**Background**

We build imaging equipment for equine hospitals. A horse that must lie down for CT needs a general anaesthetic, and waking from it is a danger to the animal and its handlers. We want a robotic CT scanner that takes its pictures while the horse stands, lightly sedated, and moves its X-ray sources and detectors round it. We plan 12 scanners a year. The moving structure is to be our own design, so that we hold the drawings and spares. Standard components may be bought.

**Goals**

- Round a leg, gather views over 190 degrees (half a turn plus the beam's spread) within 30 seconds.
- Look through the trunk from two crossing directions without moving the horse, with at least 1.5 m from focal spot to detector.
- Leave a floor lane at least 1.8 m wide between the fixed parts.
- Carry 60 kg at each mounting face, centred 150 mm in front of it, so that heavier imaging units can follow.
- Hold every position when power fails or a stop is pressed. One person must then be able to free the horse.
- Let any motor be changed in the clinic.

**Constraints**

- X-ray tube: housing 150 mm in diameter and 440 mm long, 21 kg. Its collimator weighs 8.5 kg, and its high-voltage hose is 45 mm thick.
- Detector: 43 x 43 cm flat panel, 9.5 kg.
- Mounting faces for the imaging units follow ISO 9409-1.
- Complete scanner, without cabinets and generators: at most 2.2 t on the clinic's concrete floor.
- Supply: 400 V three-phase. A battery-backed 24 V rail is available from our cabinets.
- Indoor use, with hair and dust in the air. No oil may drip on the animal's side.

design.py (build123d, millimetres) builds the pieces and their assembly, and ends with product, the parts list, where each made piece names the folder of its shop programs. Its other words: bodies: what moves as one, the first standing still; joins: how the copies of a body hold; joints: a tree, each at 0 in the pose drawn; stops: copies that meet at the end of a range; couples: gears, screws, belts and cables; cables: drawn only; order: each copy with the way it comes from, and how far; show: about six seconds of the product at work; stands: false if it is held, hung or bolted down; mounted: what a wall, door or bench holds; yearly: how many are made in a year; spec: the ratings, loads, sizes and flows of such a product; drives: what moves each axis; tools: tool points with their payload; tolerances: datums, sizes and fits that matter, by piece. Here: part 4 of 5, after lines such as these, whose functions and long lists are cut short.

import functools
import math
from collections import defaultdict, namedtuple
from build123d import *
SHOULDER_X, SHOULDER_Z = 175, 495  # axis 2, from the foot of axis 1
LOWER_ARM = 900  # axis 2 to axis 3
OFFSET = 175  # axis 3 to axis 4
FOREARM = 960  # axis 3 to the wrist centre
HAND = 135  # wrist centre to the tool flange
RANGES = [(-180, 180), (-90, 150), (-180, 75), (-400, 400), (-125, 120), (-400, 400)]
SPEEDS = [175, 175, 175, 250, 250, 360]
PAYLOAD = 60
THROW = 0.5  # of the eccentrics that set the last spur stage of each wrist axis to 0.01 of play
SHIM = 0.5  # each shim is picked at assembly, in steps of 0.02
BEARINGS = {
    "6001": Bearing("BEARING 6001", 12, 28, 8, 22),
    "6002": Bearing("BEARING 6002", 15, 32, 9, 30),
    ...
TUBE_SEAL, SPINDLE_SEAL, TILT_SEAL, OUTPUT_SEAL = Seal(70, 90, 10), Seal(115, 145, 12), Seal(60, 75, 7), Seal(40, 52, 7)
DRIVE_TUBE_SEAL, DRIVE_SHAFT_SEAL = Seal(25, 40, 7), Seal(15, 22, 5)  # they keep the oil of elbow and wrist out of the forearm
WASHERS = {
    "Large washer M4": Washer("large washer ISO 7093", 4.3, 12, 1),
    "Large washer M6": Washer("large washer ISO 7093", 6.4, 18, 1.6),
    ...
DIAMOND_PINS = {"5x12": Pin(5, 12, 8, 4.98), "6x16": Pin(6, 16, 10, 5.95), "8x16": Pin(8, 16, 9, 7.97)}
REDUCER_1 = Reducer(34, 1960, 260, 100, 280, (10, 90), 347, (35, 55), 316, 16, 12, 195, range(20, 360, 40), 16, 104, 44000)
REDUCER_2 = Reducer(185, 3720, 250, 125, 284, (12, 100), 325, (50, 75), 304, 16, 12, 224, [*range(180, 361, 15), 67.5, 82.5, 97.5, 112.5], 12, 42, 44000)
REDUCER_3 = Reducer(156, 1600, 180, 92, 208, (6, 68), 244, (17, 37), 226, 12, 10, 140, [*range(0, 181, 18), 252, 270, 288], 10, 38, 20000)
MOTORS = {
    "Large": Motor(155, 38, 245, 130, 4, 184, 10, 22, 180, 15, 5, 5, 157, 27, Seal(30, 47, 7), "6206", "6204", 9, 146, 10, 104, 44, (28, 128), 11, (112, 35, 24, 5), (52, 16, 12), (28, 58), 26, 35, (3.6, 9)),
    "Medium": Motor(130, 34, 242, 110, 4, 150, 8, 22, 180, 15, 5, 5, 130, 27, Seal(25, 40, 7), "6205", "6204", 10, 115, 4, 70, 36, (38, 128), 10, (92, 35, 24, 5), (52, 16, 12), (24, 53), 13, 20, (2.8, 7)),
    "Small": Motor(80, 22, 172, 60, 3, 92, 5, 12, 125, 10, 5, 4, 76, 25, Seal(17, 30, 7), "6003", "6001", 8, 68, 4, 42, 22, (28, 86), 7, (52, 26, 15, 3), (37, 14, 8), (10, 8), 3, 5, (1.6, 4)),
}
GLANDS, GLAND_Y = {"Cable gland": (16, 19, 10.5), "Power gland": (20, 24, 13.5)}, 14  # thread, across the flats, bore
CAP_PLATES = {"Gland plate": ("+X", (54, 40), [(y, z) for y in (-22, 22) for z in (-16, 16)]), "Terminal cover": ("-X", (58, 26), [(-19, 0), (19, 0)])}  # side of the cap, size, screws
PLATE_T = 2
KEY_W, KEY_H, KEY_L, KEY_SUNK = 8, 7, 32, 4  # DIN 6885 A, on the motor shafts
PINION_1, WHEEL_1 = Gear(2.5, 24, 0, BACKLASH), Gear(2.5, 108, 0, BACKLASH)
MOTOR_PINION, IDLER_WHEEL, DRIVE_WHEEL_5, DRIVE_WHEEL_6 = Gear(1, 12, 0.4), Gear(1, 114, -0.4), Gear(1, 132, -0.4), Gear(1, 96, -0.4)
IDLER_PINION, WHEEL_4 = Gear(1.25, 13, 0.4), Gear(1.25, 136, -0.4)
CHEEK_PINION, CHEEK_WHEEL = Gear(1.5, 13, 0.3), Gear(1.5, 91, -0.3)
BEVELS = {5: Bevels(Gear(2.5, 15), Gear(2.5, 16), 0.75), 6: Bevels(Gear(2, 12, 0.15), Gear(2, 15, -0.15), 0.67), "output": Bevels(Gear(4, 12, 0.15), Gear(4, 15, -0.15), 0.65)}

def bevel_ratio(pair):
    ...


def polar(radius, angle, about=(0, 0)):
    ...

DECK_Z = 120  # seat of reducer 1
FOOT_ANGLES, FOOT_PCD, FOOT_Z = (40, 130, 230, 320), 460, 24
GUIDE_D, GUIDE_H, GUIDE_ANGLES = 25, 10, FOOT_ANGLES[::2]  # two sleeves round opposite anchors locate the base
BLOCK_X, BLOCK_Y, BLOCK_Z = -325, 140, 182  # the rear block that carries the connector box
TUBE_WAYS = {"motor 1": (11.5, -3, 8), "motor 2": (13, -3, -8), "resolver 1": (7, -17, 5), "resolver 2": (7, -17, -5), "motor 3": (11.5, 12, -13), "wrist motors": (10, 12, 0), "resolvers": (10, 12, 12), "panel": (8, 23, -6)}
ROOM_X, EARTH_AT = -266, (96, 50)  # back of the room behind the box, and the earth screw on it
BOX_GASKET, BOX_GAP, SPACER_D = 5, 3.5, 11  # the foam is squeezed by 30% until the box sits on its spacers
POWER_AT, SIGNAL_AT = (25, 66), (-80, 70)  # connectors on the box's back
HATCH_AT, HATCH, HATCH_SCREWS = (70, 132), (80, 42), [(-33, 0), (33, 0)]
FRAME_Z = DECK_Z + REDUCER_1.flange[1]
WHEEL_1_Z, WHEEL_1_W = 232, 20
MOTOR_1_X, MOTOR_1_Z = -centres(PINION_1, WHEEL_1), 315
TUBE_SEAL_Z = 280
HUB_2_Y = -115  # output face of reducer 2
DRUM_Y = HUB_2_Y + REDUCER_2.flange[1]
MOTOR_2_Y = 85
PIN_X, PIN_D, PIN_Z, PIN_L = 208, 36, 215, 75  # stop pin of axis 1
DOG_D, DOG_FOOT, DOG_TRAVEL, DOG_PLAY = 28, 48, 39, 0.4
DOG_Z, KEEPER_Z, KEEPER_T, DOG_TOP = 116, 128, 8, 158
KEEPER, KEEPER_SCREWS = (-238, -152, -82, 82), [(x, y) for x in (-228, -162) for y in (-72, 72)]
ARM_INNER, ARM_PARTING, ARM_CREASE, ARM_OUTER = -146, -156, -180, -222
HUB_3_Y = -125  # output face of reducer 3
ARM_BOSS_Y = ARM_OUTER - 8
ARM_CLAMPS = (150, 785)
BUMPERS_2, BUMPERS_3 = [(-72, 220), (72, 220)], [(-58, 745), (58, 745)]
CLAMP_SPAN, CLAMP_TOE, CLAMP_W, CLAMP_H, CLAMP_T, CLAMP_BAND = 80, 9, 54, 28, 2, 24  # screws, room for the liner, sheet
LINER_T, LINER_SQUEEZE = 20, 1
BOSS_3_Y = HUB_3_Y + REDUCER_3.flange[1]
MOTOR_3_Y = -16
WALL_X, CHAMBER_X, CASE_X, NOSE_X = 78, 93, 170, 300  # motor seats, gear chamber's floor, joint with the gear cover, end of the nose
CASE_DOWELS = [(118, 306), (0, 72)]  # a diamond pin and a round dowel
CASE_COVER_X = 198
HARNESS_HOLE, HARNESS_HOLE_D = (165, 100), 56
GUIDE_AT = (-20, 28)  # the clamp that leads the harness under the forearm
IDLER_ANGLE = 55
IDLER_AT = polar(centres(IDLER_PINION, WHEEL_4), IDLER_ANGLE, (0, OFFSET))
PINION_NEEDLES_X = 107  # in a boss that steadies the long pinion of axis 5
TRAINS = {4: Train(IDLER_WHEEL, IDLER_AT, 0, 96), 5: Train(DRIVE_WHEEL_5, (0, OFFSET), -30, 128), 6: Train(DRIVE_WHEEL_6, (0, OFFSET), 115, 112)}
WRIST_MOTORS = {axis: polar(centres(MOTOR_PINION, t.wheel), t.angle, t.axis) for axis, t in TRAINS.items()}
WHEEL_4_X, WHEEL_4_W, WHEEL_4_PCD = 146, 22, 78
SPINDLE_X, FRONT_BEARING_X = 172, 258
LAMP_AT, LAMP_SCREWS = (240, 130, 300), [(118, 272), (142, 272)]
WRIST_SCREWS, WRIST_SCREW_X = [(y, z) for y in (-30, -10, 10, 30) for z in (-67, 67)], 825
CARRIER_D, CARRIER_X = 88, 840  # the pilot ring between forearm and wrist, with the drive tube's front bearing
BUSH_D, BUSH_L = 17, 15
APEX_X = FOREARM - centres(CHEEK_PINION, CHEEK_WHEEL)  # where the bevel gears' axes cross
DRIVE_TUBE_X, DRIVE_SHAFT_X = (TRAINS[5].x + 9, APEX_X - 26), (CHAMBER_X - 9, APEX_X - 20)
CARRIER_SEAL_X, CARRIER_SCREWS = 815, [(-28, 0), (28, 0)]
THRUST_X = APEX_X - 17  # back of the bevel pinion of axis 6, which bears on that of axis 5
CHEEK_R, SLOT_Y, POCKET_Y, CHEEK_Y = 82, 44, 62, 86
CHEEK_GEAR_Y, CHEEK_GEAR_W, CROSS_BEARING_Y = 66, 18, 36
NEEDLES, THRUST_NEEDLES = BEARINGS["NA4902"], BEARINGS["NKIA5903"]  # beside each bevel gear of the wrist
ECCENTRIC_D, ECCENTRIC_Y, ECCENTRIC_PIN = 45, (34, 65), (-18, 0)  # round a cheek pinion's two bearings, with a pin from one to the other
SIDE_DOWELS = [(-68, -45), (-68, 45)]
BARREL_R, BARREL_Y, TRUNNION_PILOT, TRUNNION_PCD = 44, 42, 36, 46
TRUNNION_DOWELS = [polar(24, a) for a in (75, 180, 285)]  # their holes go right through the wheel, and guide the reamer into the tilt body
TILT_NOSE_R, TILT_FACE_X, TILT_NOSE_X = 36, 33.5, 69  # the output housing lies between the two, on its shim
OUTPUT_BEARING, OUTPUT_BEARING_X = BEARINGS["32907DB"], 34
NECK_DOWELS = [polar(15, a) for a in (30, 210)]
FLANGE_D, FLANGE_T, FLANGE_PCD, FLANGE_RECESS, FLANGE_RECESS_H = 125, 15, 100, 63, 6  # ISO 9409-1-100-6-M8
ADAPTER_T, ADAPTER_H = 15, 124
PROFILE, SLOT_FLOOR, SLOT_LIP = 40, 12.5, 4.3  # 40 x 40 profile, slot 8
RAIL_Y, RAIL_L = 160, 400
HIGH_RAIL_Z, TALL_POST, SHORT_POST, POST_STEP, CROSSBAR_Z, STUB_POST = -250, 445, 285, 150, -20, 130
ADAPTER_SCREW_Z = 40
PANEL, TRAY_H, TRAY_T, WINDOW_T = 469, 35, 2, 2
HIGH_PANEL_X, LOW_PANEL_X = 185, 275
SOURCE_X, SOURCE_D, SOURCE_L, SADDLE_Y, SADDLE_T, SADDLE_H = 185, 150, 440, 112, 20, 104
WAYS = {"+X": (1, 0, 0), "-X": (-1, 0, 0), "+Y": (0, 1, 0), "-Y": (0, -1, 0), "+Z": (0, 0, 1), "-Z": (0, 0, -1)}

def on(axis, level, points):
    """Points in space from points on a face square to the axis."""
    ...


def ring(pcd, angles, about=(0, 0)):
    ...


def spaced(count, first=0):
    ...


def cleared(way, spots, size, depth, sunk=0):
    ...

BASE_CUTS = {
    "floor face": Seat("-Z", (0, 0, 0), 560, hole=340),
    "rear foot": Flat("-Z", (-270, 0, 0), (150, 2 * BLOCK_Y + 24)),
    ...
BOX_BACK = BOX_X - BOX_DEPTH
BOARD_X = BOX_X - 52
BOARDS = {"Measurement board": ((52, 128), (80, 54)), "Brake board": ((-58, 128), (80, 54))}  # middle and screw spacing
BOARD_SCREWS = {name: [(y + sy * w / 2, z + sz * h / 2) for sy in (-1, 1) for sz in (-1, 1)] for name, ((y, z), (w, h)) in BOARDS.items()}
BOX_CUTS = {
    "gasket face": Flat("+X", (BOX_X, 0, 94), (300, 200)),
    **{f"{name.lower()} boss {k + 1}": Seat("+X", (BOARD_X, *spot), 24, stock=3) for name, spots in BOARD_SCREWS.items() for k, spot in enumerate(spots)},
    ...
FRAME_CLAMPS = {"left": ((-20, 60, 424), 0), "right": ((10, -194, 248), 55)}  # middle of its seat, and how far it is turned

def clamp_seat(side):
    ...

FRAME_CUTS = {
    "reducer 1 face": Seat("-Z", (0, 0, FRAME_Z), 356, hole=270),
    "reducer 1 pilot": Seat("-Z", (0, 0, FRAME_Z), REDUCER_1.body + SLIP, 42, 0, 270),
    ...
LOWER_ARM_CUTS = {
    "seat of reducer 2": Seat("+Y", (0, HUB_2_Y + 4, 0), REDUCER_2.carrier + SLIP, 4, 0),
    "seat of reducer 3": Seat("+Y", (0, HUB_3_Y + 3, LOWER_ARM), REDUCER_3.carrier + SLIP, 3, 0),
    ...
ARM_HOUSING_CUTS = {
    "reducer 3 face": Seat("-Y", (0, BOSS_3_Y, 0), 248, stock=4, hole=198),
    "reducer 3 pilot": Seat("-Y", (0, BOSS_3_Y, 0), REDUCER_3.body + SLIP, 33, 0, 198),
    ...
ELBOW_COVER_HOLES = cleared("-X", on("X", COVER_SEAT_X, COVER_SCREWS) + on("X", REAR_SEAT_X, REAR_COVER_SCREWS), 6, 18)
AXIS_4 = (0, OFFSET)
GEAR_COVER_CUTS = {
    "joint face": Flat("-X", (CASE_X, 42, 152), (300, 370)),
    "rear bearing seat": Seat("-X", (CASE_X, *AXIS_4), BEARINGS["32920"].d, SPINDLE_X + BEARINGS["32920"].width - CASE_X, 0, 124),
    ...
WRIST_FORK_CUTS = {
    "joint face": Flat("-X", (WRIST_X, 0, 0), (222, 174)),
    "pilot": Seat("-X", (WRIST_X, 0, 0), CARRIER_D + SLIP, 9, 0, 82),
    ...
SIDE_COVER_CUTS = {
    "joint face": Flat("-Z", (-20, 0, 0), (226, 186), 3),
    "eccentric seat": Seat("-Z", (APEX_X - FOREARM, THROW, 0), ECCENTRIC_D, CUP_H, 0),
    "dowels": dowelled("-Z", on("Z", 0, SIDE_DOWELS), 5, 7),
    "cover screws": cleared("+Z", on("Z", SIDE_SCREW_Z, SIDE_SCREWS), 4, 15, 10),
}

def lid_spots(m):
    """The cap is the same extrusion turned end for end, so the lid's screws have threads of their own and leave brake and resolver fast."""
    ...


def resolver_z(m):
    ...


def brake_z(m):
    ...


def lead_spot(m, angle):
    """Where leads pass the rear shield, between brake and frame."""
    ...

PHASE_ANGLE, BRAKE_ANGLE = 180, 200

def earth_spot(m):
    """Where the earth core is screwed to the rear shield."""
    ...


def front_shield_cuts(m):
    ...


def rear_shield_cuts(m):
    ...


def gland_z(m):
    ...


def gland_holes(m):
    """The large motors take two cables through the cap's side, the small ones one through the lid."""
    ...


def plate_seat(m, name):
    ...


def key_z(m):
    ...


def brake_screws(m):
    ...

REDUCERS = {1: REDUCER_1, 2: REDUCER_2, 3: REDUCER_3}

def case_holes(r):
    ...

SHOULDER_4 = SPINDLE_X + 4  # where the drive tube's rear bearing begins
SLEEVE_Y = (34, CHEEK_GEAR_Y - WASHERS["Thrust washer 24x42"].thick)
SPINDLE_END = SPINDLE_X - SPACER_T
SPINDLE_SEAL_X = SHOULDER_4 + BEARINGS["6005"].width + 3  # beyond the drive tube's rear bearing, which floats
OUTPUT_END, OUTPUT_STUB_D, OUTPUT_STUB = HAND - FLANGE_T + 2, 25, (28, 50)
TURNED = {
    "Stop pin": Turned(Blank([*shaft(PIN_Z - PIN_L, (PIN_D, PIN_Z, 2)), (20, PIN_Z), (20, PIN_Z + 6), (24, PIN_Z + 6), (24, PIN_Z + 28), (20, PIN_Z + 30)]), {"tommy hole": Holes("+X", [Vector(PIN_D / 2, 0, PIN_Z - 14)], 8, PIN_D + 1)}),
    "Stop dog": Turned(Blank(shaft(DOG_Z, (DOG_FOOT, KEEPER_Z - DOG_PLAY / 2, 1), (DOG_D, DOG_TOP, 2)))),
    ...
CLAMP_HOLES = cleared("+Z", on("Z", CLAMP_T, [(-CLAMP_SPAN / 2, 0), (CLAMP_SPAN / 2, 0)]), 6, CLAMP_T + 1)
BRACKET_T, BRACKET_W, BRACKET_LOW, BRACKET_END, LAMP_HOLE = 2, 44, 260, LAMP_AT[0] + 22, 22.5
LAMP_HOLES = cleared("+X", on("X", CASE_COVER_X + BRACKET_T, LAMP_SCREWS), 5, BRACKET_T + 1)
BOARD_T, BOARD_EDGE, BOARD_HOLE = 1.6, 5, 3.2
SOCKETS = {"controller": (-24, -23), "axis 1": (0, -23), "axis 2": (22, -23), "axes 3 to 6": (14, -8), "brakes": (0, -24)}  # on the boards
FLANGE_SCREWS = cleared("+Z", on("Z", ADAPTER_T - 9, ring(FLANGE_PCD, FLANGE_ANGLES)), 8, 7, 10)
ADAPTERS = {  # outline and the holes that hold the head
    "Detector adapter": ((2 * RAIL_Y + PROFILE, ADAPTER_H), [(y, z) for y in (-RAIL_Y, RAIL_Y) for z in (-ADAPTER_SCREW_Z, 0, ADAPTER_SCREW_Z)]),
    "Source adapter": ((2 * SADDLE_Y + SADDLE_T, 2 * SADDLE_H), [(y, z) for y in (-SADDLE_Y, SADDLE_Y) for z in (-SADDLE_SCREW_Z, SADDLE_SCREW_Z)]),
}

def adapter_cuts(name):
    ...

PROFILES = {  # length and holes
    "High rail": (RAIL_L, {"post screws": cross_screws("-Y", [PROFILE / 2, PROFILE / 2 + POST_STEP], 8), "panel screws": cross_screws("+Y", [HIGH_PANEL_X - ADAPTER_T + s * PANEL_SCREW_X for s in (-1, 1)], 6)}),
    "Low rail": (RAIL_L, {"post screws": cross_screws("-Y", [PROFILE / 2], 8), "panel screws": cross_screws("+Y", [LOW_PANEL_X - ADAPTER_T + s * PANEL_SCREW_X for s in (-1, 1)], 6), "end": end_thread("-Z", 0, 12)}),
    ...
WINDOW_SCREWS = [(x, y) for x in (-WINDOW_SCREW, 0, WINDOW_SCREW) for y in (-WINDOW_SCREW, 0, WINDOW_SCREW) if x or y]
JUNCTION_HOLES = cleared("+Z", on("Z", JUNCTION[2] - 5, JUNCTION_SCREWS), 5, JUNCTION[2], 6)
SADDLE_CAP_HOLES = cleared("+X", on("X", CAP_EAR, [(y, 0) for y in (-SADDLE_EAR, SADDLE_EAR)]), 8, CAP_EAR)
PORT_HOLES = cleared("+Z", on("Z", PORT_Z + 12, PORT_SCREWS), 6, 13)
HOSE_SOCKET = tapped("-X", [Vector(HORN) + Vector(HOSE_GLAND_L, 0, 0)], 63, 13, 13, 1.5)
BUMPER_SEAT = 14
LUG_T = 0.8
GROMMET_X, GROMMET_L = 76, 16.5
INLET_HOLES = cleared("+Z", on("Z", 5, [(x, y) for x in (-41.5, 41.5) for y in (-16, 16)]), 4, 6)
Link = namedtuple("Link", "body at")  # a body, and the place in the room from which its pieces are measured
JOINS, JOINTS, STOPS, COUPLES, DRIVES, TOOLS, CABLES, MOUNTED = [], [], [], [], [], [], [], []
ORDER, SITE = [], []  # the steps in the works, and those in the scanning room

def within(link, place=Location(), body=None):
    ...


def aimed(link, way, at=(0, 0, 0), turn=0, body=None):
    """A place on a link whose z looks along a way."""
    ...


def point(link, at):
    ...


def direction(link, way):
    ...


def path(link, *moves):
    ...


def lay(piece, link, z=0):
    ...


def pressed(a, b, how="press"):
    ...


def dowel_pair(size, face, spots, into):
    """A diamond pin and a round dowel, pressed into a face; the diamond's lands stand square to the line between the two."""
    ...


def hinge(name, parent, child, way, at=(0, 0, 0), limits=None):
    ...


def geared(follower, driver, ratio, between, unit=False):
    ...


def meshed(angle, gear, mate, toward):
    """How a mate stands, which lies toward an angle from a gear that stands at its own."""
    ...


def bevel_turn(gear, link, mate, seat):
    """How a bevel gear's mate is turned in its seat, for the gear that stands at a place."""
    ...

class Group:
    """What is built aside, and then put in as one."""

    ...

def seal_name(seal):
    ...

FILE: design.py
def build_motor(name, size, stator, pinion=None):
    """A motor whose mounting face lies at a place; gives its group, its turning place, and its shaft, stator and rotor. A pinion is pressed on while the shaft's bare end can stand on the anvil."""
    m, turning = MOTORS[size], within(stator, body=name)
    shield, small = lay(f"{size} front shield", stator), m.width < 100
    motor = Group(name, shield)
    front = motor.bearing(m.front, stator, turning, m.front_z, "+Z")
    spindle, rotor = lay(f"{size} motor shaft", turning), lay(f"{size} rotor", turning)
    runner = Group(name + " runner", spindle)
    runner.press(stator, "+Z", 200, rotor, spindle)
    if small:
        runner.press(stator, "-Z", 30, pinion, spindle)
    motor.put(stator, "+Z", 110, runner.done())  # a tube through the seal's empty seat backs the bearing's inner ring
    motor.press(stator, "-Z", 80, lay(seal_name(m.seal), aimed(stator, "-Z", (0, 0, m.seal.width - m.pilot_h))), shield)
    if not small:
        motor.press(stator, "+X", 15, lay("Parallel key", within(turning, Pos(m.nose[0] / 2 - KEY_SUNK, 0, key_z(m)))), spindle)
    if pinion and not small:
        motor.press(stator, "-Z", 60, pinion, spindle)
    frame, winding = lay(f"{size} motor frame", stator), lay(f"{size} stator", stator)
    housing = Group(name + " frame", frame)
    housing.put(stator, "-Z", 140, pressed(winding, frame, "glue"))
    motor.put(stator, "+Z", 220, housing.done())
    motor.screw(stator, front_shield_cuts(m)["tie screws"], 20 if small else 30)
    rear, disc = lay(f"{size} rear shield", stator), lay(f"{size} brake disc", turning)
    end = Group(name + " rear end", rear)
    end.put(stator, "-Z", 30, lay(f"Wave spring {m.back}", stator, m.rear - 3 + BEARINGS[m.back].width))
    back = end.bearing(m.back, stator, turning, m.rear - 3, "-Z")  # its outer ring floats
    end.put(stator, "-Z", 30, lay(f"{size} brake", stator), disc)
    end.screw(stator, brake_screws(m), m.brake[1] + 4 + (m.brake[3] > 3))
    motor.put(stator, "+Z", 90, end.done())
    motor.screw(stator, rear_shield_cuts(m)["tie screws"], 16 if small else 25)
    resolver = lay(f"{size} resolver stator", stator), lay(f"{size} resolver rotor", turning)
    motor.put(stator, "+Z", 25, *resolver)
    motor.earth(within(stator, Pos(earth_spot(m))), 4, 8, 30)
    motor.put(stator, "+Z", 30, lay(f"{size} terminal cap", stator))
    motor.put(stator, "+Z", 20, lay(f"{size} motor lid", stator))
    motor.screw(stator, cleared("+Z", on("Z", m.length, lid_spots(m)), m.tie, 0), 45 if small else 60)
    for piece, (_, _, screws) in () if small else CAP_PLATES.items():
        motor.cover(piece, within(stator, plate_seat(m, piece).location), screws, 3)
    for piece, holes in gland_holes(m).items():
        motor.put(stator, holes.way, 20, lay(piece, aimed(stator, holes.way, holes.spots[0]), 0 if small else PLATE_T))
    for a, b in ((front[0], shield), (front[1], spindle), (back[1], spindle), (resolver[1], spindle)):
        pressed(a, b)
    pressed(resolver[0], rear, "glue")
    pressed(disc, spindle, "glue")  # the hub is bonded on the shaft's flat; the disc that floats on it is drawn in one with it
    lay_motor_leads(m, stator)
    return motor, turning, spindle, [winding, rotor]


def mount_motor(group, motor, size, stator, travel):
    m = MOTORS[size]
    group.put(stator, "+Z", travel, motor.done())
    group.screw(stator, front_shield_cuts(m)["mounting holes"], {"Large": 40, "Medium": 35, "Small": 20}[size])


def mount_reducer(group, axis, case, carrier, gear, length):
    """Bolts a reducer's case to the casting that a group holds; gives its carrier and its input gear."""
    parts = [lay(f"Reducer {axis} {part}", link) for part, link in (("case", case), ("carrier", carrier), ("input", gear))]
    group.put(case, "+Z", 170, *parts)
    group.screw(case, case_holes(REDUCERS[axis]), length)
    return parts[1:]


def mount_clamp(group, place, liner="Sleeve liner"):
    rubber = group.put(place, "+Z", 20, lay(liner, within(place, Pos(0, LINER_T / 2, 0) * Rot(90, 0, 0))))
    group.put(place, "+Z", 40, pressed(lay("Cable clamp", place), rubber, "glue"))
    group.screw(place, CLAMP_HOLES, 10)


def mount_plugs(group, link, *patterns, piece="Oil plug"):
    for holes in patterns:
        group.put(link, holes.way, 50, *(lay(piece, aimed(link, holes.way, at)) for at in holes.spots))


def build_box(name, base):
    box = Group(name + " box", lay("Connector box", base))
    inlet, signal = aimed(base, "-X", (BOX_BACK, *POWER_AT)), aimed(base, "-X", (BOX_BACK, *SIGNAL_AT), 180)
    box.put(base, "-X", 30, *(lay("Brake button", aimed(base, "-X", at)) for at in BOX_CUTS["brake buttons"].spots))
    sockets = box.put(base, "-X", 30, lay("Power inlet", inlet)), box.put(base, "-X", 30, lay("Signal inlet", signal))
    box.screw(inlet, INLET_HOLES, 12)
    mount_plugs(box, base, BOX_CUTS["spare way"], piece="Blanking plug")
    box.cover("Box hatch", aimed(base, "-X", (BOX_BACK, *HATCH_AT)), HATCH_SCREWS, 4)
    for board, (middle, _) in BOARDS.items():
        box.put(base, "+X", 70, lay(board, aimed(base, "+X", (BOARD_X, *middle))))
        box.screw(base, cleared("+X", on("X", BOARD_X + BOARD_T, BOARD_SCREWS[board]), 3, 0), 8)
    box.press(base, "-X", 30, lay("Power plug", inlet), sockets[0])  # held by locking levers
    box.press(base, "-X", 30, lay("Signal plug", signal), sockets[1])  # held by its union nut
    return box.done()


def build_turret(name, base, frame, lower):
    """The turning frame with the drives of axes 1 and 2; gives its group and the two motors."""
    casting = lay("Turning frame", frame)
    turret = Group(name + " frame", casting)
    turret.press(frame, "-Z", 130, lay(seal_name(TUBE_SEAL), aimed(frame, "-Z", (0, 0, TUBE_SEAL_Z + TUBE_SEAL.width))), casting)
    turret.put(frame, "-Z", 45, lay("Stop pin", within(frame, Pos(PIN_X, 0, 0))))
    phase = meshed(90, PINION_1, WHEEL_1, 0)
    centre = within(frame, Rot(0, 0, phase), name + " centre wheel")
    case, carrier, gear = (aimed(link, "-Z", (0, 0, DECK_Z)) for link in (frame, base, centre))
    parts = [lay(f"Reducer 1 {part}", link) for part, link in (("case", case), ("carrier", carrier), ("input", gear))]
    unit = Group(name + " reducer 1", *parts)
    big = unit.put(frame, "+Z", 20, lay("Centre wheel", centre))
    unit.screw(centre, TURNED["Centre wheel"].cuts["screws"], 30)
    turret.put(frame, "-Z", 110, unit.done())
    turret.screw(case, case_holes(REDUCER_1), 40)
    seat = motor_seat(frame, 1)
    small = lay("Axis 1 pinion", within(seat, body=name + " motor 1"), -MOTOR_1_Z)
    motor, turning, spindle, first = build_motor(name + " motor 1", "Medium", seat, small)
    mount_motor(turret, motor, "Medium", seat, 110)
    geared(hinge(centre.body, frame, centre, "+Z", (0, 0, WHEEL_1_Z)), name + " 1", REDUCER_1.ratio, [parts[2], parts[1]], True)
    geared(hinge(turning.body, frame, turning, "+Z"), centre.body, -WHEEL_1.teeth / PINION_1.teeth, [small, big])
    seat = motor_seat(frame, 2)
    motor, turning, spindle, second = build_motor(name + " motor 2", "Large", seat)
    carrier, gear = mount_reducer(turret, 2, aimed(frame, "-Y", (SHOULDER_X, HUB_2_Y, SHOULDER_Z)), aimed(lower, "-Y", (0, HUB_2_Y, 0)), aimed(turning, "-Z", (0, 0, HUB_2_Y - MOTOR_2_Y)), 45)
    mount_motor(turret, motor, "Large", seat, 80)
    geared(hinge(turning.body, frame, turning, "+Z"), name + " 2", REDUCER_2.ratio, [pressed(gear, spindle), carrier], True)  # a keyed light fit, from which the motor can be drawn
    mount_plugs(turret, frame, FRAME_CUTS["oil plugs"])
    for side, liner in zip(FRAME_CLAMPS, ("Cable liner", "Sleeve liner")):
        mount_clamp(turret, within(frame, clamp_seat(side)), liner)
    return turret.done(), first, second


def build_output(name, wrist, tilt, flange, axle):
    """Closes the tilt body with the output of axis 6, once the cross shaft is in; gives the bevel wheel."""
    nose, spindle = aimed(tilt, "+X"), lay("Output shaft", axle)
    output = Group(name + " output", spindle)
    outer, inner = output.bearing("32907DB", nose, axle, OUTPUT_BEARING_X, "-Z", 50)
    output.press(axle, "-Z", 50, lay("Output housing", nose), outer)
    crown = output.press(axle, "-Z", 40, lay("Output bevel wheel", axle), spindle)
    output.screw(axle, cleared("-Z", [Vector(0, 0, OUTPUT_STUB[0] - 6)], 8, 0), 20)
    output.put(axle, "-Z", 30, lay("Nose shim", nose, TILT_FACE_X))
    wrist.put(tilt, "+X", 70, output.done())
    cap = wrist.put(tilt, "+X", 70, lay("Nose cap", nose))
    wrist.screw(nose, TURNED["Nose cap"].cuts["screws"], 55)
    wrist.press(tilt, "+X", 60, lay(seal_name(OUTPUT_SEAL), aimed(nose, "-Z", (0, 0, TILT_NOSE_X + 13))), cap)
    wrist.put(tilt, "+X", 20, *(pressed(lay("Dowel 5x12", within(axle, Pos(*at, OUTPUT_END - 6))), spindle) for at in NECK_DOWELS))
    plate = wrist.put(tilt, "+X", 20, lay("Tool flange", axle))
    wrist.screw(axle, TURNED["Tool flange"].cuts["neck screws"], 20)
    wrist.press(tilt, "+X", 20, lay("Diamond pin 8x16", aimed(flange, "+X", (0, FLANGE_PCD / 2, 0)), -DIAMOND_PINS["8x16"].sunk), plate)  # the recess centres the head, and this pin only clocks it
    pressed(inner, spindle)
    TOOLS.append({"on": plate, "at": point(flange, (0, 0, 0)), "payload_kg": PAYLOAD})  # the arm's whole rating, of which the head already takes a share
    return crown


def build_cartridge(name, seat, turning, axis):
    """A cheek pinion in its eccentric, with the bevel wheel pressed on at the bench; gives the group, the pinion and that wheel."""
    place = within(seat, Pos(0, THROW, 0))
    bush = lay("Pinion eccentric", place)
    cartridge = Group(f"{name} cartridge {axis}", bush)
    outer, inner = cartridge.bearing("NA4902", seat, turning, CROSS_BEARING_Y, "+Z")
    pinion = cartridge.press(seat, "+Z", 60, lay("Cheek pinion", turning), inner)
    crown = cartridge.press(seat, "-Z", 25, lay(f"Bevel wheel {axis}", turning), pinion)
    cartridge.press(seat, "+Z", 20, lay("Dowel 4x40", within(place, Pos(*ECCENTRIC_PIN, ECCENTRIC_Y[1] - 9.5))), bush)
    pressed(outer, bush, "glue")  # its needles don't keep it from walking, so it is bonded
    return cartridge.done(), pinion, crown


def mount_side_cover(wrist, name, casting, lid, seat, turning, pinion):
    """The pin turns the cover's eccentric with the pinion's; it is bonded where it comes to stand, and the shim in it sets the bevel wheel's depth."""
    wrist.put(lid, "+Z", 20, *dowel_pair("5x12", lid, SIDE_DOWELS, casting))
    plate, cup = lay("Side cover", lid), lay("Cover eccentric", within(seat, Pos(0, THROW, 0)))
    cover = Group(name, plate)
    cover.put(lid, "-Z", 20, pressed(cup, plate, "glue"))
    cover.put(lid, "-Z", 15, lay("Shim 22x28", seat, CHEEK_Y + 1 + BEARINGS["6001"].width))
    outer, inner = cover.bearing("6001", seat, turning, CHEEK_Y + 1, "-Z", 15)
    wrist.put(lid, "+Z", 25, cover.done())
    wrist.screw(lid, SIDE_COVER_CUTS["cover screws"], 20)
    pressed(outer, cup), pressed(inner, pinion)


def build_wrist(name, forearm, tilt, flange, angle):
    """The wrist unit; gives its group and, for axes 5 and 6, the cheek pinion's place and its bevel wheel."""
    casting = lay("Wrist fork", forearm)
    wrist = Group(name + " wrist", casting)
    axle, cross = aimed(flange, "+X", (-HAND, 0, 0)), aimed(forearm, "-Y", (FOREARM, 0, 0), body=name + " cross shaft")
    phase = bevel_turn(BEVELS["output"].wheel, axle, BEVELS["output"].pinion, cross)
    cross = within(cross, Rot(0, 0, phase))
    wrist.put(forearm, "+X", 200, lay("Tilt body", tilt))
    inputs = {}
    for axis, way, side, turn in ((6, "-Y", "right", phase), (5, "+Y", "left", angle)):
        cheek, trunnion = aimed(forearm, way, (FOREARM, 0, 0)), aimed(tilt, way)
        seat = aimed(forearm, way, (APEX_X, 0, 0))
        turning = within(seat, Rot(0, 0, meshed(turn, CHEEK_WHEEL, CHEEK_PINION, 180)), f"{name} cheek pinion {axis}")
        wrist.press(cheek, "+Z", 50, lay(seal_name(TILT_SEAL), cheek, SLOT_Y + 0.5), casting)
        main_y = POCKET_Y - BEARINGS["61812"].width  # the bearing is pressed on its trunnion at the bench, and slides into the warmed fork with it
        cartridge, pinion, crown = build_cartridge(name, seat, turning, axis)
        wrist.put(cheek, "+Z", 90, cartridge)
        wrist.hold_down(forearm, way, WRIST_FORK_CUTS[f"{side} eccentric screw"].spots)
        if axis == 6:
            bevel_pinion = wrist.steer(tilt, [lay("Output bevel pinion", cross)], ("+Y", 25), ("+X", 110))  # held through the open nose
            bar = lay("Cross shaft", cross)
            unit = Group(name + " sleeve", bar)
            outer, inner = unit.bearing("NKIA5903", trunnion, cross, SLEEVE_Y[0], "-Z", 100)
            hub = unit.put(cheek, "+Z", 60, pressed(lay("Trunnion sleeve", trunnion), outer, "glue"))
            main = unit.bearing("61812", cheek, trunnion, main_y, "-Z", 110)
            unit.put(cheek, "-Z", 80, lay("Shim 17x21", cross, SLEEVE_Y[0] - SHIM))
            wrist.put(cheek, "+Z", 140, unit.done())
            wrist.screw(trunnion, TURNED["Trunnion sleeve"].cuts["screws"], 25)
            wrist.put(cheek, "+Z", 30, lay("Thrust washer 24x42", trunnion, SLEEVE_Y[1]))
            big = wrist.put(cheek, "+Z", 40, pressed(lay("Axis 6 wheel", cross), bar, "glue"))
            pressed(inner, bar), pressed(bevel_pinion, bar, "glue")
        else:
            wrist.put(cheek, "+Z", 110, lay("Cross spacer", cross))
            big = hub = lay("Axis 5 wheel", trunnion)
            unit = Group(name + " trunnion", hub)
            main = unit.bearing("61812", cheek, trunnion, main_y, "-Z")
            outer, inner = unit.bearing("NA4902", trunnion, within(cheek, body=cross.body), BARREL_Y - NEEDLES.width, "-Z", 20)
            unit.put(trunnion, "-Z", 30, *(pressed(lay("Dowel 6x16", within(trunnion, Pos(*at, BARREL_Y - 8))), hub) for at in TRUNNION_DOWELS))
            wrist.put(cheek, "+Z", 70, unit.done())
            wrist.screw(trunnion, TURNED["Axis 5 wheel"].cuts["screws"], 40)
            wrist.hold_down(cross, "-Z", [Vector(0, 0, -BARREL_Y)], 0, 6, 16)
            pressed(outer, hub, "glue"), pressed(inner, bar)
        mount_side_cover(wrist, f"{name} side cover {axis}", casting, within(cheek, Pos(0, 0, CHEEK_Y)), seat, turning, pinion)
        pressed(main[0], casting), pressed(main[1], hub)
        hinge(turning.body, forearm, turning, "+Z" if axis == 5 else "-Z", (0, 0, CHEEK_GEAR_Y))
        geared(turning.body, name + " 5" if axis == 5 else cross.body, -CHEEK_WHEEL.teeth / CHEEK_PINION.teeth, [pinion, big])
        inputs[axis] = turning, crown
    crown = build_output(name, wrist, tilt, flange, axle)
    geared(hinge(cross.body, forearm, cross, "-Z"), name + " 6", bevel_ratio("output"), [bevel_pinion, crown], True)  # it also turns with axis 5
    mount_plugs(wrist, forearm, WRIST_FORK_CUTS["upper oil plug"], WRIST_FORK_CUTS["lower oil plug"])
    return wrist.done(), inputs


def build_forearm(name, elbow, forearm, tilt, flange, idler, angles):
    """Gear cover, spindle, forearm tube, drive shafts and wrist; gives the group, the idler's front ring and the three wheels at its back."""
    casting, nose, axle = lay("Gear cover", elbow), aimed(elbow, "+X", (0, *AXIS_4)), aimed(forearm, "+X")
    arm = Group(name + " forearm", casting)
    mains = [arm.bearing("32920", nose, axle, z, way, 60) for z, way in ((SPINDLE_X, "-Z"), (FRONT_BEARING_X, "+Z"))]
    seat = aimed(elbow, "+X", (0, *IDLER_AT), IDLER_ANGLE)
    bush = arm.put(seat, "-Z", 25, pressed(lay("Idler eccentric", within(seat, Pos(0, THROW, 0))), casting, "glue"))  # set against the wheel, then clamped and bonded
    outer_ring, idler_ring = arm.bearing("NA4901", seat, idler, CASE_X + 1, "-Z", 20)
    pressed(outer_ring, bush, "glue")
    arm.hold_down(elbow, "-X", GEAR_COVER_CUTS["eccentric screw"].spots)
    mount_clamp(arm, guide_seat(elbow))
    arm.press(nose, "+Z", 25, lay(seal_name(SPINDLE_SEAL), aimed(nose, "-Z", (0, 0, NOSE_X))), casting)
    spindle = lay("Spindle", axle)
    tube = Group(name + " tube", spindle)
    barrel = tube.put(axle, "+Z", 20, lay("Forearm tube", forearm))
    tube.screw(axle, TURNED["Spindle"].cuts["forearm screws"], 25)
    fifth, sixth = (within(nose, body=f"{name} drive shaft {axis}") for axis in (5, 6))
    tube.press(axle, "-Z", 40, lay(seal_name(DRIVE_TUBE_SEAL), aimed(axle, "-Z", (0, 0, SPINDLE_SEAL_X + DRIVE_TUBE_SEAL.width))), spindle)
    rear = tube.bearing("6005", axle, fifth, SHOULDER_4, "-Z", 30)  # its outer ring floats
    carrier = tube.put(axle, "+Z", 20, pressed(lay("Bearing carrier", axle), barrel, "glue"))
    tube.press(axle, "+Z", 40, lay(seal_name(DRIVE_TUBE_SEAL), axle, CARRIER_SEAL_X - DRIVE_TUBE_SEAL.width), carrier)
    arm.put(axle, "+Z", 150, tube.done())
    arm.put(axle, "-Z", 20, lay("Spindle spacer", axle, SPINDLE_END))
    wheels = {4: arm.put(axle, "-Z", 20, lay("Axis 4 wheel", axle))}
    arm.screw(axle, TURNED["Axis 4 wheel"].cuts["screws"], 35)

    wrist, inputs = build_wrist(name, forearm, tilt, flange, angles[4])
    seats = {axis: aimed(link, "-Z", (0, 0, APEX_X)) for axis, link in ((5, fifth), (6, sixth))}
    bevels = {axis: lay(f"Bevel pinion {axis}", within(seat, Rot(0, 0, bevel_turn(BEVELS[axis].wheel, inputs[axis][0], BEVELS[axis].pinion, seat)))) for axis, seat in seats.items()}
    hollow = lay("Drive tube", fifth)  # it is located beside its bevel pinion, which a shim sets
    outer = Group(name + " drive tube", hollow)
    outer.press(axle, "-Z", 25, lay("Drive bush", fifth, DRIVE_TUBE_X[0]), hollow)
    outer.press(axle, "+Z", 25, lay("Drive bush", fifth, DRIVE_TUBE_X[1] - BUSH_L), hollow)
    outer.press(axle, "+Z", 50, lay("Tube collar", fifth), hollow)
    front = outer.bearing("6005", axle, fifth, CARRIER_X - 12, "+Z", 40)
    outer.put(axle, "+Z", 25, lay("Shim 25x31", fifth, CARRIER_X))
    outer.press(axle, "+Z", 30, bevels[5], hollow)
    arm.put(axle, "+Z", 760, outer.done())
    arm.hold_down(axle, "+Z", TURNED["Bearing carrier"].cuts["washer screws"].spots)
    wheels[5] = pressed(lay("Axis 5 drive wheel", fifth), hollow)
    sealed = Group(name + " drive wheel 5", wheels[5])
    sealed.press(axle, "+Z", 50, lay(seal_name(DRIVE_SHAFT_SEAL), aimed(fifth, "-Z", (0, 0, TRAINS[5].x + 3 + DRIVE_SHAFT_SEAL.width))), wheels[5])
    arm.put(axle, "-Z", 60, sealed.done())
    inner, thrust = Group(name + " drive shaft", bevels[6]), WASHERS["Thrust washer 15x21"].thick  # it is located on the tube by a thrust washer at each end
    inner.put(axle, "-Z", 30, lay("Thrust washer 15x21", sixth, THRUST_X - thrust))
    inner.put(axle, "-Z", 30, lay("Shim 15x21", sixth, THRUST_X - thrust - SHIM))
    solid = inner.press(axle, "-Z", 30, lay("Drive shaft", sixth), bevels[6])
    arm.put(axle, "+Z", 810, inner.done())
    arm.put(axle, "-Z", 60, lay("Thrust washer 15x21", sixth, TRAINS[5].x - thrust))
    wheels[6] = arm.press(axle, "-Z", 60, lay("Axis 6 drive wheel", sixth), solid)
    tail = arm.bearing("6002", nose, sixth, DRIVE_SHAFT_X[0], "-Z", 20)  # its outer ring floats
    arm.put(axle, "+Z", 90, wrist)
    for way, row in (("-Z", WRIST_SCREWS[::2]), ("+Z", WRIST_SCREWS[1::2])):
        arm.screw(forearm, cleared("+X", on("X", WRIST_SCREW_X, row), 8, 0), 35, 38, (way, 120))
    for link, axis in ((fifth, 5), (sixth, 6)):  # both also turn with axis 4, which the controller makes up for
        geared(hinge(link.body, elbow, link, "+Z", (0, 0, SPINDLE_X)), inputs[axis][0].body, bevel_ratio(axis) * (1 if axis == 5 else -1), [bevels[axis], inputs[axis][1]], True)
    for a, b in (*((pair[0], casting) for pair in mains), *((pair[1], spindle) for pair in mains), (front[0], carrier), (rear[1], hollow), (front[1], hollow), (tail[1], solid)):
        pressed(a, b)  # drive tube and drive shaft are a push fit in their rings
    arm.put(elbow, "+X", 20, lay("Lamp bracket", elbow))
    arm.screw(elbow, LAMP_HOLES, 10)
    arm.put(elbow, "+Z", 35, lay("Lamp", within(elbow, Pos(LAMP_AT))))
    arm.put(elbow, "-Z", 30, lay("Lamp nut", within(elbow, Pos(LAMP_AT)), -BRACKET_T))
    mount_plugs(arm, elbow, GEAR_COVER_CUTS["oil plug"])
    return arm, idler_ring, wheels


def build_upper_arm(name, lower, elbow, forearm, tilt, flange, angles):
    """All that hangs on axis 3; gives its group and the motors of axes 3 to 6."""
    casting = lay("Arm housing", elbow)
    upper = Group(name + " upper arm", casting)
    phase = meshed(angles[3], WHEEL_4, IDLER_PINION, IDLER_ANGLE)
    seat = aimed(elbow, "+X", (0, *IDLER_AT))
    idler = within(seat, Rot(0, 0, phase), name + " idler")
    arm, front_ring, wheels = build_forearm(name, elbow, forearm, tilt, flange, idler, angles)
    upper.press(elbow, "-X", 60, lay("Needle bush", aimed(elbow, "+X", (PINION_NEEDLES_X, *WRIST_MOTORS[5]))), casting)
    spindle = lay("Idler shaft", idler)
    pair = Group(name + " idler gear", spindle)
    big = pair.press(seat, "-Z", 45, lay("Idler wheel", idler), spindle)
    rear = pair.bearing("6001", seat, idler, CHAMBER_X - 8, "-Z", 20)  # pressed on at the bench; it slides into the warmed housing with its shaft
    upper.put(elbow, "+X", 100, pair.done())
    upper.put(elbow, "+X", 20, *dowel_pair("6x16", aimed(elbow, "+X", (CASE_X, 0, 0)), CASE_DOWELS, casting))
    upper.put(elbow, "+X", 110, arm.done())
    upper.screw(elbow, GEAR_COVER_CUTS["cover screws"], 30, 400)
    for a, b in ((rear[0], casting), (front_ring, spindle), (rear[1], spindle)):
        pressed(a, b)
    geared(hinge(idler.body, elbow, idler, "+Z", (0, 0, WHEEL_4_X)), name + " 4", -WHEEL_4.teeth / IDLER_PINION.teeth, [spindle, wheels[4]])
    seat = motor_seat(elbow, 3)
    motor, turning, spindle, third = build_motor(name + " motor 3", "Medium", seat)
    carrier, gear = mount_reducer(upper, 3, aimed(elbow, "-Y", (0, HUB_3_Y, 0)), aimed(lower, "-Y", (0, HUB_3_Y, LOWER_ARM)), aimed(turning, "-Z", (0, 0, HUB_3_Y - MOTOR_3_Y)), 40)
    mount_motor(upper, motor, "Medium", seat, 70)
    geared(hinge(turning.body, elbow, turning, "+Z"), name + " 3", -REDUCER_3.ratio, [pressed(gear, spindle), carrier], True)
    mount_plugs(upper, elbow, ARM_HOUSING_CUTS["oil plugs"])
    mount_plugs(upper, elbow, ARM_HOUSING_CUTS["drain plug"], piece="Drain plug")
    upper.put(elbow, "-X", 30, pressed(lay("Grommet", aimed(elbow, "+X", (GROMMET_X, *HARNESS_HOLE))), casting, "snap"))
    motors = [third]
    for axis, train in TRAINS.items():
        seat, body = motor_seat(elbow, axis), f"{name} motor {axis}"
        pinion = lay(f"Axis {axis} pinion", aimed(elbow, "+X", (0, *WRIST_MOTORS[axis]), meshed(phase * (axis == 4), train.wheel, MOTOR_PINION, train.angle), body))
        motor, turning, spindle, parts = build_motor(body, "Small", seat, pinion)
        mount_motor(upper, motor, "Small", seat, 80)
        geared(hinge(body, elbow, turning, "-Z"), idler.body if axis == 4 else f"{name} drive shaft {axis}", -train.wheel.teeth / MOTOR_PINION.teeth, [pinion, big if axis == 4 else wheels[axis]])
        motors.append(parts)
    upper.put(elbow, "-X", 320, lay("Elbow cover", elbow))
    upper.screw(elbow, ELBOW_COVER_HOLES, 25, 330)
    return upper.done(), motors


def guide_seat(elbow):
    return aimed(elbow, "+X", (CASE_COVER_X, *GUIDE_AT), 90)


def motor_seat(link, axis):
    if axis in TRAINS:
        return aimed(link, "-X", (WALL_X, *WRIST_MOTORS[axis]), -TRAINS[axis].angle)
    return aimed(link, *{1: ("+Z", (MOTOR_1_X, 0, MOTOR_1_Z), 90), 2: ("+Y", (SHOULDER_X, MOTOR_2_Y, SHOULDER_Z), 180), 3: ("+Y", (0, MOTOR_3_Y, 0), 180)}[axis])


def mount_head(robot, head, flange):
    robot.put(flange, "+X", 30, head.done())
    robot.screw(aimed(flange, "+X"), FLANGE_SCREWS, 20, 600)


def mount_detector(robot, name, flange, high):
    """A flat panel on its frame of profiles; the high one hangs far below its flange."""
    plate = aimed(flange, "+X")
    rail, rail_z, middle = ("High rail", HIGH_RAIL_Z, HIGH_PANEL_X) if high else ("Low rail", 0, LOW_PANEL_X)
    head, sides = Group(name + " frame of profiles", lay("Detector adapter", plate)), []
    for y in (-RAIL_Y, RAIL_Y):
        bed, foot = aimed(flange, "+X", (ADAPTER_T, y, rail_z)), within(flange, Pos(ADAPTER_T + PROFILE / 2, y, rail_z + PROFILE / 2))
        side = Group(f"{name} side {'left' if y > 0 else 'right'}", lay(rail, bed))
        side.put(flange, "+Z", 20, lay("Tall post" if high else "Stub post", foot))
        heights = (-ADAPTER_SCREW_Z, ADAPTER_SCREW_Z) if high else (0, ADAPTER_SCREW_Z)
        for z in filter(None, heights):
            side.put(flange, "+Z", 300, lay("Slot nut", aimed(flange, "-X", (ADAPTER_T + SLOT_LIP, y, z))))
        if high:
            second = within(foot, Pos(POST_STEP, 0, 0))
            side.put(flange, "+Z", 20, lay("Short post", second))
            side.put(flange, "+Y", 60, lay("Crossbar", aimed(flange, "+X", (ADAPTER_T + PROFILE, y, CROSSBAR_Z))))
            side.screw(foot, PROFILES["Tall post"][1]["crossbar screw"], 45)
            side.screw(second, PROFILES["Short post"][1]["crossbar screw"], 45)
        side.screw(bed, PROFILES[rail][1]["post screws"], 45)
        head.put(flange, "+X", 30, side.done())
        head.screw(flange, cleared("-X", on("X", 0, [(y, z) for z in heights]), 8, 0), 25)
        sides.append(bed)
    back = within(flange, Pos(middle, 0, rail_z - PROFILE / 2))
    panel = Group(name + " panel", lay("Panel tray", back))
    panel.put(back, "-Z", 50, lay("Flat panel", back))
    panel.put(back, "+Z", 20, lay("Panel interface", back))
    panel.screw(back, JUNCTION_HOLES, 25)
    panel.put(back, "-Z", 20, lay("Panel window", back, -TRAY_H - WINDOW_T))
    panel.screw(back, cleared("-Z", on("Z", -TRAY_H - WINDOW_T, WINDOW_SCREWS), 3, 0), 8)
    mount_head(robot, head, flange)
    robot.steer(back, [panel.done()], ("-Z", 10), ("+X", 600))
    for bed in sides:
        robot.screw(bed, PROFILES[rail][1]["panel screws"], 40, 60)
    return back


def mount_source(robot, name, flange):
    """An X-ray tube with its collimator, in two saddles."""
    middle = within(flange, Pos(SOURCE_X, 0, 0))
    tube = lay("X-ray tube", middle)
    head = Group(name + " source", tube)
    head.put(middle, "-Z", 30, lay("Collimator", middle))
    head.screw(middle, PORT_HOLES, 25)
    head.put(middle, "-X", 20, lay("Hose gland", aimed(middle, "-X", HOSE_SOCKET.spots[0])))
    plate = lay("Source adapter", aimed(flange, "+X"))
    cradle = Group(name + " cradle", plate)
    face, spots = aimed(flange, "+X", (ADAPTER_T, 0, 0)), [(at.X, at.Y) for at in adapter_cuts("Source adapter")["saddle dowels"].spots]
    cradle.put(flange, "+X", 20, *dowel_pair("8x16", face, spots[:2], plate), *dowel_pair("8x16", face, spots[2:], plate))
    places = [aimed(middle, "+Y", (0, y, 0)) for y in (-SADDLE_Y, SADDLE_Y)]
    saddles = [pressed(lay("Saddle", place), tube, "clamp") for place in places]
    cradle.put(flange, "+X", 20, *saddles)
    cradle.screw(flange, cleared("-X", on("X", 0, ADAPTERS["Source adapter"][1]), 8, 0), 35)
    cradle.put(flange, "+X", 20, *(pressed(lay("Dowel 8x16", aimed(place, "+X", (-SOURCE_D / 2 - 9.5, 0, 0))), saddle) for place, saddle in zip(places, saddles)))
    for place in places:
        head.put(flange, "+X", 100, pressed(lay("Saddle cap", place), tube, "clamp"))
    mount_head(robot, cradle, flange)
    robot.put(flange, "+X", 120, head.done())
    for place in places:
        robot.screw(place, SADDLE_CAP_HOLES, 80)
    return middle


def mount_stop_dog(robot, name, base, casting):
    dog = within(base, Pos(-PIN_X, 0, 0), name + " stop dog")
    copy = robot.put(base, "+Z", 30, lay("Stop dog", dog))
    robot.put(base, "+Z", 40, lay("Dog keeper", base, KEEPER_Z))
    robot.screw(base, cleared("+Z", on("Z", KEEPER_Z + KEEPER_T, KEEPER_SCREWS), 8, 0), 20)
    JOINTS.append({"name": dog.body, "type": "slide", "on": base.body, "moves": dog.body, "at": point(dog, (0, 0, KEEPER_Z)), "axis": direction(base, "+Y"), "range": [-DOG_TRAVEL, DOG_TRAVEL]})
    STOPS.extend({"joint": dog.body, "at": end, "between": [copy, casting]} for end in (-DOG_TRAVEL, DOG_TRAVEL))

def build_station(name, station):
    q = station.angles
    base = Link("floor", Pos(station.x, station.y, 0) * Rot(0, 0, station.heading))
    frame = within(base, Rot(0, 0, q[0]), name + " frame")
    lower = within(frame, Pos(SHOULDER_X, 0, SHOULDER_Z) * Rot(0, q[1], 0), name + " lower arm")
    elbow = within(lower, Pos(0, 0, LOWER_ARM) * Rot(0, q[2], 0), name + " elbow")
    forearm = within(elbow, Pos(0, 0, OFFSET) * Rot(q[3], 0, 0), name + " forearm")
    tilt = within(forearm, Pos(FOREARM, 0, 0) * Rot(0, q[4], 0), name + " tilt body")
    flange = within(tilt, Pos(HAND, 0, 0) * Rot(q[5], 0, 0), name + " flange")
    links = [base, frame, lower, elbow, forearm, tilt, flange]
    pivots = [(0, 0, FRAME_Z), (0, DRUM_Y, 0), (0, BOSS_3_Y, 0), (FRONT_BEARING_X, 0, 0), (0, 0, 0), (OUTPUT_BEARING_X - HAND, 0, 0)]
    for k, way in enumerate(("+Z", "+Y", "+Y", "+X", "+Y", "+X")):
        hinge(f"{name} {k + 1}", links[k], links[k + 1], way, pivots[k], [end - q[k] for end in RANGES[k]])

    casting = lay("Base", base)
    robot = Group(name + " arm", casting)
    mount_plugs(robot, base, BASE_CUTS["drain plug"], piece="Drain plug")
    mount_stop_dog(robot, name, base, casting)
    turret, *motors = build_turret(name, base, frame, lower)
    robot.put(base, "+Z", 60, turret)
    robot.screw(base, BASE_CUTS["reducer screws"], 55)
    tube = robot.press(base, "-Z", 320, lay("Cable tube", base), casting)
    robot.press(base, "-Z", 130, lay("Harness clamp", base), tube)
    robot.earth(aimed(base, "-X", (ROOM_X, *EARTH_AT), 90), 6, 10, 90)
    robot.put(base, "-X", 20, lay("Box gasket", aimed(base, "+X", (BLOCK_X - BOX_GASKET, 0, 0))))
    robot.put(base, "-X", 20, *(lay("Box spacer", aimed(base, "-X", at)) for at in BASE_CUTS["box screws"].spots))
    robot.put(base, "-X", 30, build_box(name, base))
    robot.screw(base, BOX_CUTS["box screws"], 20)
    limb = Group(name + " lower arm", lay("Lower arm", lower))
    for piece, spots, turn in (("Axis 2 bumper", BUMPERS_2, 0), ("Axis 3 bumper", BUMPERS_3, 180)):
        limb.put(lower, "+Y", 20, *(lay(piece, aimed(lower, "+Y", at, turn)) for at in on("Y", ARM_INNER, spots)))
        limb.screw(lower, cleared("+Y", on("Y", ARM_INNER + BUMPER_SEAT, spots), 8, 0), 25)
    robot.put(lower, "-Y", 90, limb.done())
    robot.screw(lower, LOWER_ARM_CUTS["screws of axis 2"], 50)
    upper, more = build_upper_arm(name, lower, elbow, forearm, tilt, flange, q)
    robot.put(lower, "+Y", 50, upper)
    robot.screw(lower, LOWER_ARM_CUTS["screws of axis 3"], 35)
    for z in ARM_CLAMPS:
        mount_clamp(robot, aimed(lower, "-Y", (0, ARM_BOSS_Y, z)))
    tool = mount_detector(robot, name, flange, q[2] < 0) if name.startswith("front") else mount_source(robot, name, flange)
    lay_harness(*links[:4], lay_panel_lead(name, elbow, tool) if name.startswith("front") else None)
    if name in HOSES:
        lay_hose(robot, name, links, tool)
    feet = [within(base, Pos(at)) for at in BASE_CUTS["floor bolts"].spots]
    studs, washers, nuts = ([lay(piece, foot, z) for foot in feet] for piece, z in (("Anchor stud", -FOOT_Z), ("Floor washer", 0), ("Floor nut", 3)))
    guides = [pressed(lay("Guide sleeve", foot, -FOOT_Z), stud, "glue") for angle, foot, stud in zip(FOOT_ANGLES, feet, studs) if angle in GUIDE_ANGLES]  # set in the anchors' resin, by a template
    SITE.extend({"put": put, "from": [0, 0, 1], "travel": 120} for put in (studs, guides, [robot.done()]))
    SITE.extend({"put": [copy], "path": path(base, ("+Z", 30), ((*polar(1, angle), 0), 400))} for angle, *pair in zip(FOOT_ANGLES, washers, nuts) for copy in pair)
    MOUNTED.extend([casting, *studs])

    for k, (by, ratio, size) in enumerate(zip(motors + more, RATIOS, MOTOR_SIZES)):
        rated = min(RATED[k], MOTORS[size].torque * ratio * EFFICIENCY)  # axis 6 turns with axis 4 as well as with 5
        DRIVES.append({"joint": f"{name} {k + 1}", "by": by, "rated": round(rated), "peak": round(2 * rated), "speed": SPEEDS[k], "brake": True, **({"with": f"{name} {k}"} if k > 3 else {})})


MOTOR_SIZES = ["Medium", "Large", "Medium", "Small", "Small", "Small"]
CHEEK_RATIO = CHEEK_WHEEL.teeth / CHEEK_PINION.teeth
RATIOS = [REDUCER_1.ratio * WHEEL_1.teeth / PINION_1.teeth, REDUCER_2.ratio, REDUCER_3.ratio, WHEEL_4.teeth / IDLER_PINION.teeth * IDLER_WHEEL.teeth / MOTOR_PINION.teeth,
          CHEEK_RATIO * bevel_ratio(5) * DRIVE_WHEEL_5.teeth / MOTOR_PINION.teeth, bevel_ratio("output") * CHEEK_RATIO * bevel_ratio(6) * DRIVE_WHEEL_6.teeth / MOTOR_PINION.teeth]
RATED = [REDUCER_1.rated, REDUCER_2.rated, REDUCER_3.rated, 200, 200, 105]  # what the gearing bears, N m
EFFICIENCY = 0.92


# ================================================================ Cables
GREY, RED, BLACK, WHITE, EARTH = "#c6cabb plastic", "#d8391c plastic", "black plastic", "white plastic", "#9bbf1e plastic"
TIE_D = 2.5


def cable(d, finish, *stops):
    """A cable through stops (link, point) or (link, point, way); without a way, it heads from the stop before to the stop after."""
    spots = [Vector(point(link, at)) for link, at, *_ in stops]
    legs = [(b - a).normalized() for a, b in zip(spots, spots[1:])]
    ways = [direction(link, *way) if way else [round(v, 6) for v in (before + after).normalized()] for (link, _, *way), before, after in zip(stops, legs[:1] + legs, legs + legs[-1:])]
    CABLES.append({"d": d, "finish": finish, "through": [[stop[0].body, list(spot), way] for stop, spot, way in zip(stops, spots, ways)]})


def tie(place, finish, width, straight=0):
    """A cable tie round a bundle that runs along the z of a place; it is drawn as a cord"""
    ends = [(straight / 2, a) for a in (-90, 0, 90)] + [(-straight / 2, a) for a in (90, 180, 270)[not straight :]]
    cable(TIE_D, finish, *((place, (*polar((width + TIE_D) / 2, a, (x, 0)), 0), (*polar(1, a + 90), 0)) for x, a in ends + ends[: bool(straight)]))


def gland_stops(m, seat, y):
    """The way into a motor, to the inner end of a gland."""
    if m.width < 100:
        return [(seat, (0, 0, m.length + out), "-Z") for out in (24, -8)]
    return [(seat, (m.width / 2 + PLATE_T + out, y, gland_z(m)), "-X") for out in (24, -8)]


def lay_motor_leads(m, seat):
    """From the glands to winding, brake, earth screw and resolver."""
    d, top, small = m.lead[0], resolver_z(m) + m.resolver[1], m.width < 100
    inside = m.width / 2 + PLATE_T - 8

    def lead(d, finish, spot, u, v, end):
        x, y = spot[0] + u, spot[1] + v
        start = [((u - 2, v + y / 4, m.length - 8), (-1, 0, -1)), ((x + 11, 0.8 * y, top + 5 - u), (-1, 0, -0.2))] if small else [((inside, v - GLAND_Y + spot[1] / 4, gland_z(m) - u), "-X"), ((x + 24, y, top + 8 - u), "-X")]
        cable(d, finish, *((seat, *stop) for stop in (*start, ((x, y, resolver_z(m) + 4), "-Z"), ((x, y, m.rear - 5), "-Z"), end(x, y))))

    for (u, v), finish in zip(ring(1.2 * d, spaced(3)), ("brown", "black", "grey")):
        lead(d, finish + " plastic", lead_spot(m, PHASE_ANGLE), u, v, lambda x, y: ((x, y, m.stack[1] + m.coil), "-Z"))
    for v, finish in ((-0.9, "red"), (0.9, "blue")):
        lead(1.6, finish + " plastic", lead_spot(m, BRAKE_ANGLE), 0, v, lambda x, y: ((*polar(m.brake[0] / 2, BRAKE_ANGLE - 2 * v), brake_z(m) + 4), (0.5, 0, -1)))
    r, z = earth_spot(m).Y, earth_spot(m).Z
    start = [((1, 2, m.length - 8), (0, 1, -1)), ((4, 17, top + 5), (0.2, 1, -0.2))] if small else [((inside, 4.5 - GLAND_Y, gland_z(m)), "-X"), ((0.6 * r, 0.7 * r, top + 12),)]
    cable(d, EARTH, *((seat, *stop) for stop in (*start, ((6, r, z + LUG_T), "-Z"))))
    if small:
        cable(1.5, BLACK, (seat, (2, 0, m.length - 8), (1, 0, -1)), (seat, (0.38 * m.resolver[0], 0, top), "-Z"))
    else:
        cable(3, BLACK, (seat, (inside, GLAND_Y, gland_z(m)), "-X"), (seat, (0.3 * m.resolver[0], GLAND_Y, top), (-0.5, 0, -1)))


def socket(board, name):
    (y, z), (u, v) = BOARDS[board][0], SOCKETS[name]
    return BOARD_X + BOARD_T, y + u, z + v


def through_axis_1(base, frame, name):
    """Along the base's tunnel and up the cable tube; the harness twists a quarter turn on its way."""
    _, x, y = TUBE_WAYS[name]
    return [(base, (-215, y, 40 - x), "+X"), (base, (-70, y, 40 - x), "+X"), (base, (x, y, 100), "+Z"), (base, (*polar(math.hypot(x, y), math.degrees(math.atan2(y, x)) + 45), 200)), (frame, (-y, x, 296), "+Z")]


def through_clamp(clamp, x, way):
    return [(clamp, (x, side * WAYS[way][1] * CLAMP_BAND / 2, CLAMP_H / 2), way) for side in (-1, 1)]


SLEEVE_TIE = (-18, ARM_BOSS_Y - CLAMP_H / 2 - 3, 470)
SLEEVE_START = -32  # before the right clamp


def sleeve_way(frame, lower, elbow, s):
    """From the frame's right clamp up the lower arm and round the elbow, to the guide under the forearm."""
    clamp, seat = within(frame, clamp_seat("right")), ARM_BOSS_Y - CLAMP_H / 2
    low, high = (aimed(lower, "-Y", (0, ARM_BOSS_Y, z)) for z in ARM_CLAMPS)
    return [(clamp, (s, SLEEVE_START, CLAMP_H / 2), "+Y"), through_clamp(clamp, s, "+Y")[1], (frame, (128 + s / 2, -254 - s, 368)), (lower, (6 + s, -252, 0)), *through_clamp(low, s, "+Y"), (lower, (-22 + s, seat - 10, 320)),
            (lower, Vector(SLEEVE_TIE) + Vector(s, 0, 0), "+Z"), (lower, (-42 + s, seat - 2, 650)), *through_clamp(high, s, "+Y"), (lower, (46 + s, seat - 4, LOWER_ARM - 10)),
            (elbow, (170, -255, 60 - s)), (elbow, (235, -150, 70 - s)), *through_clamp(guide_seat(elbow), -s, "-Y")]
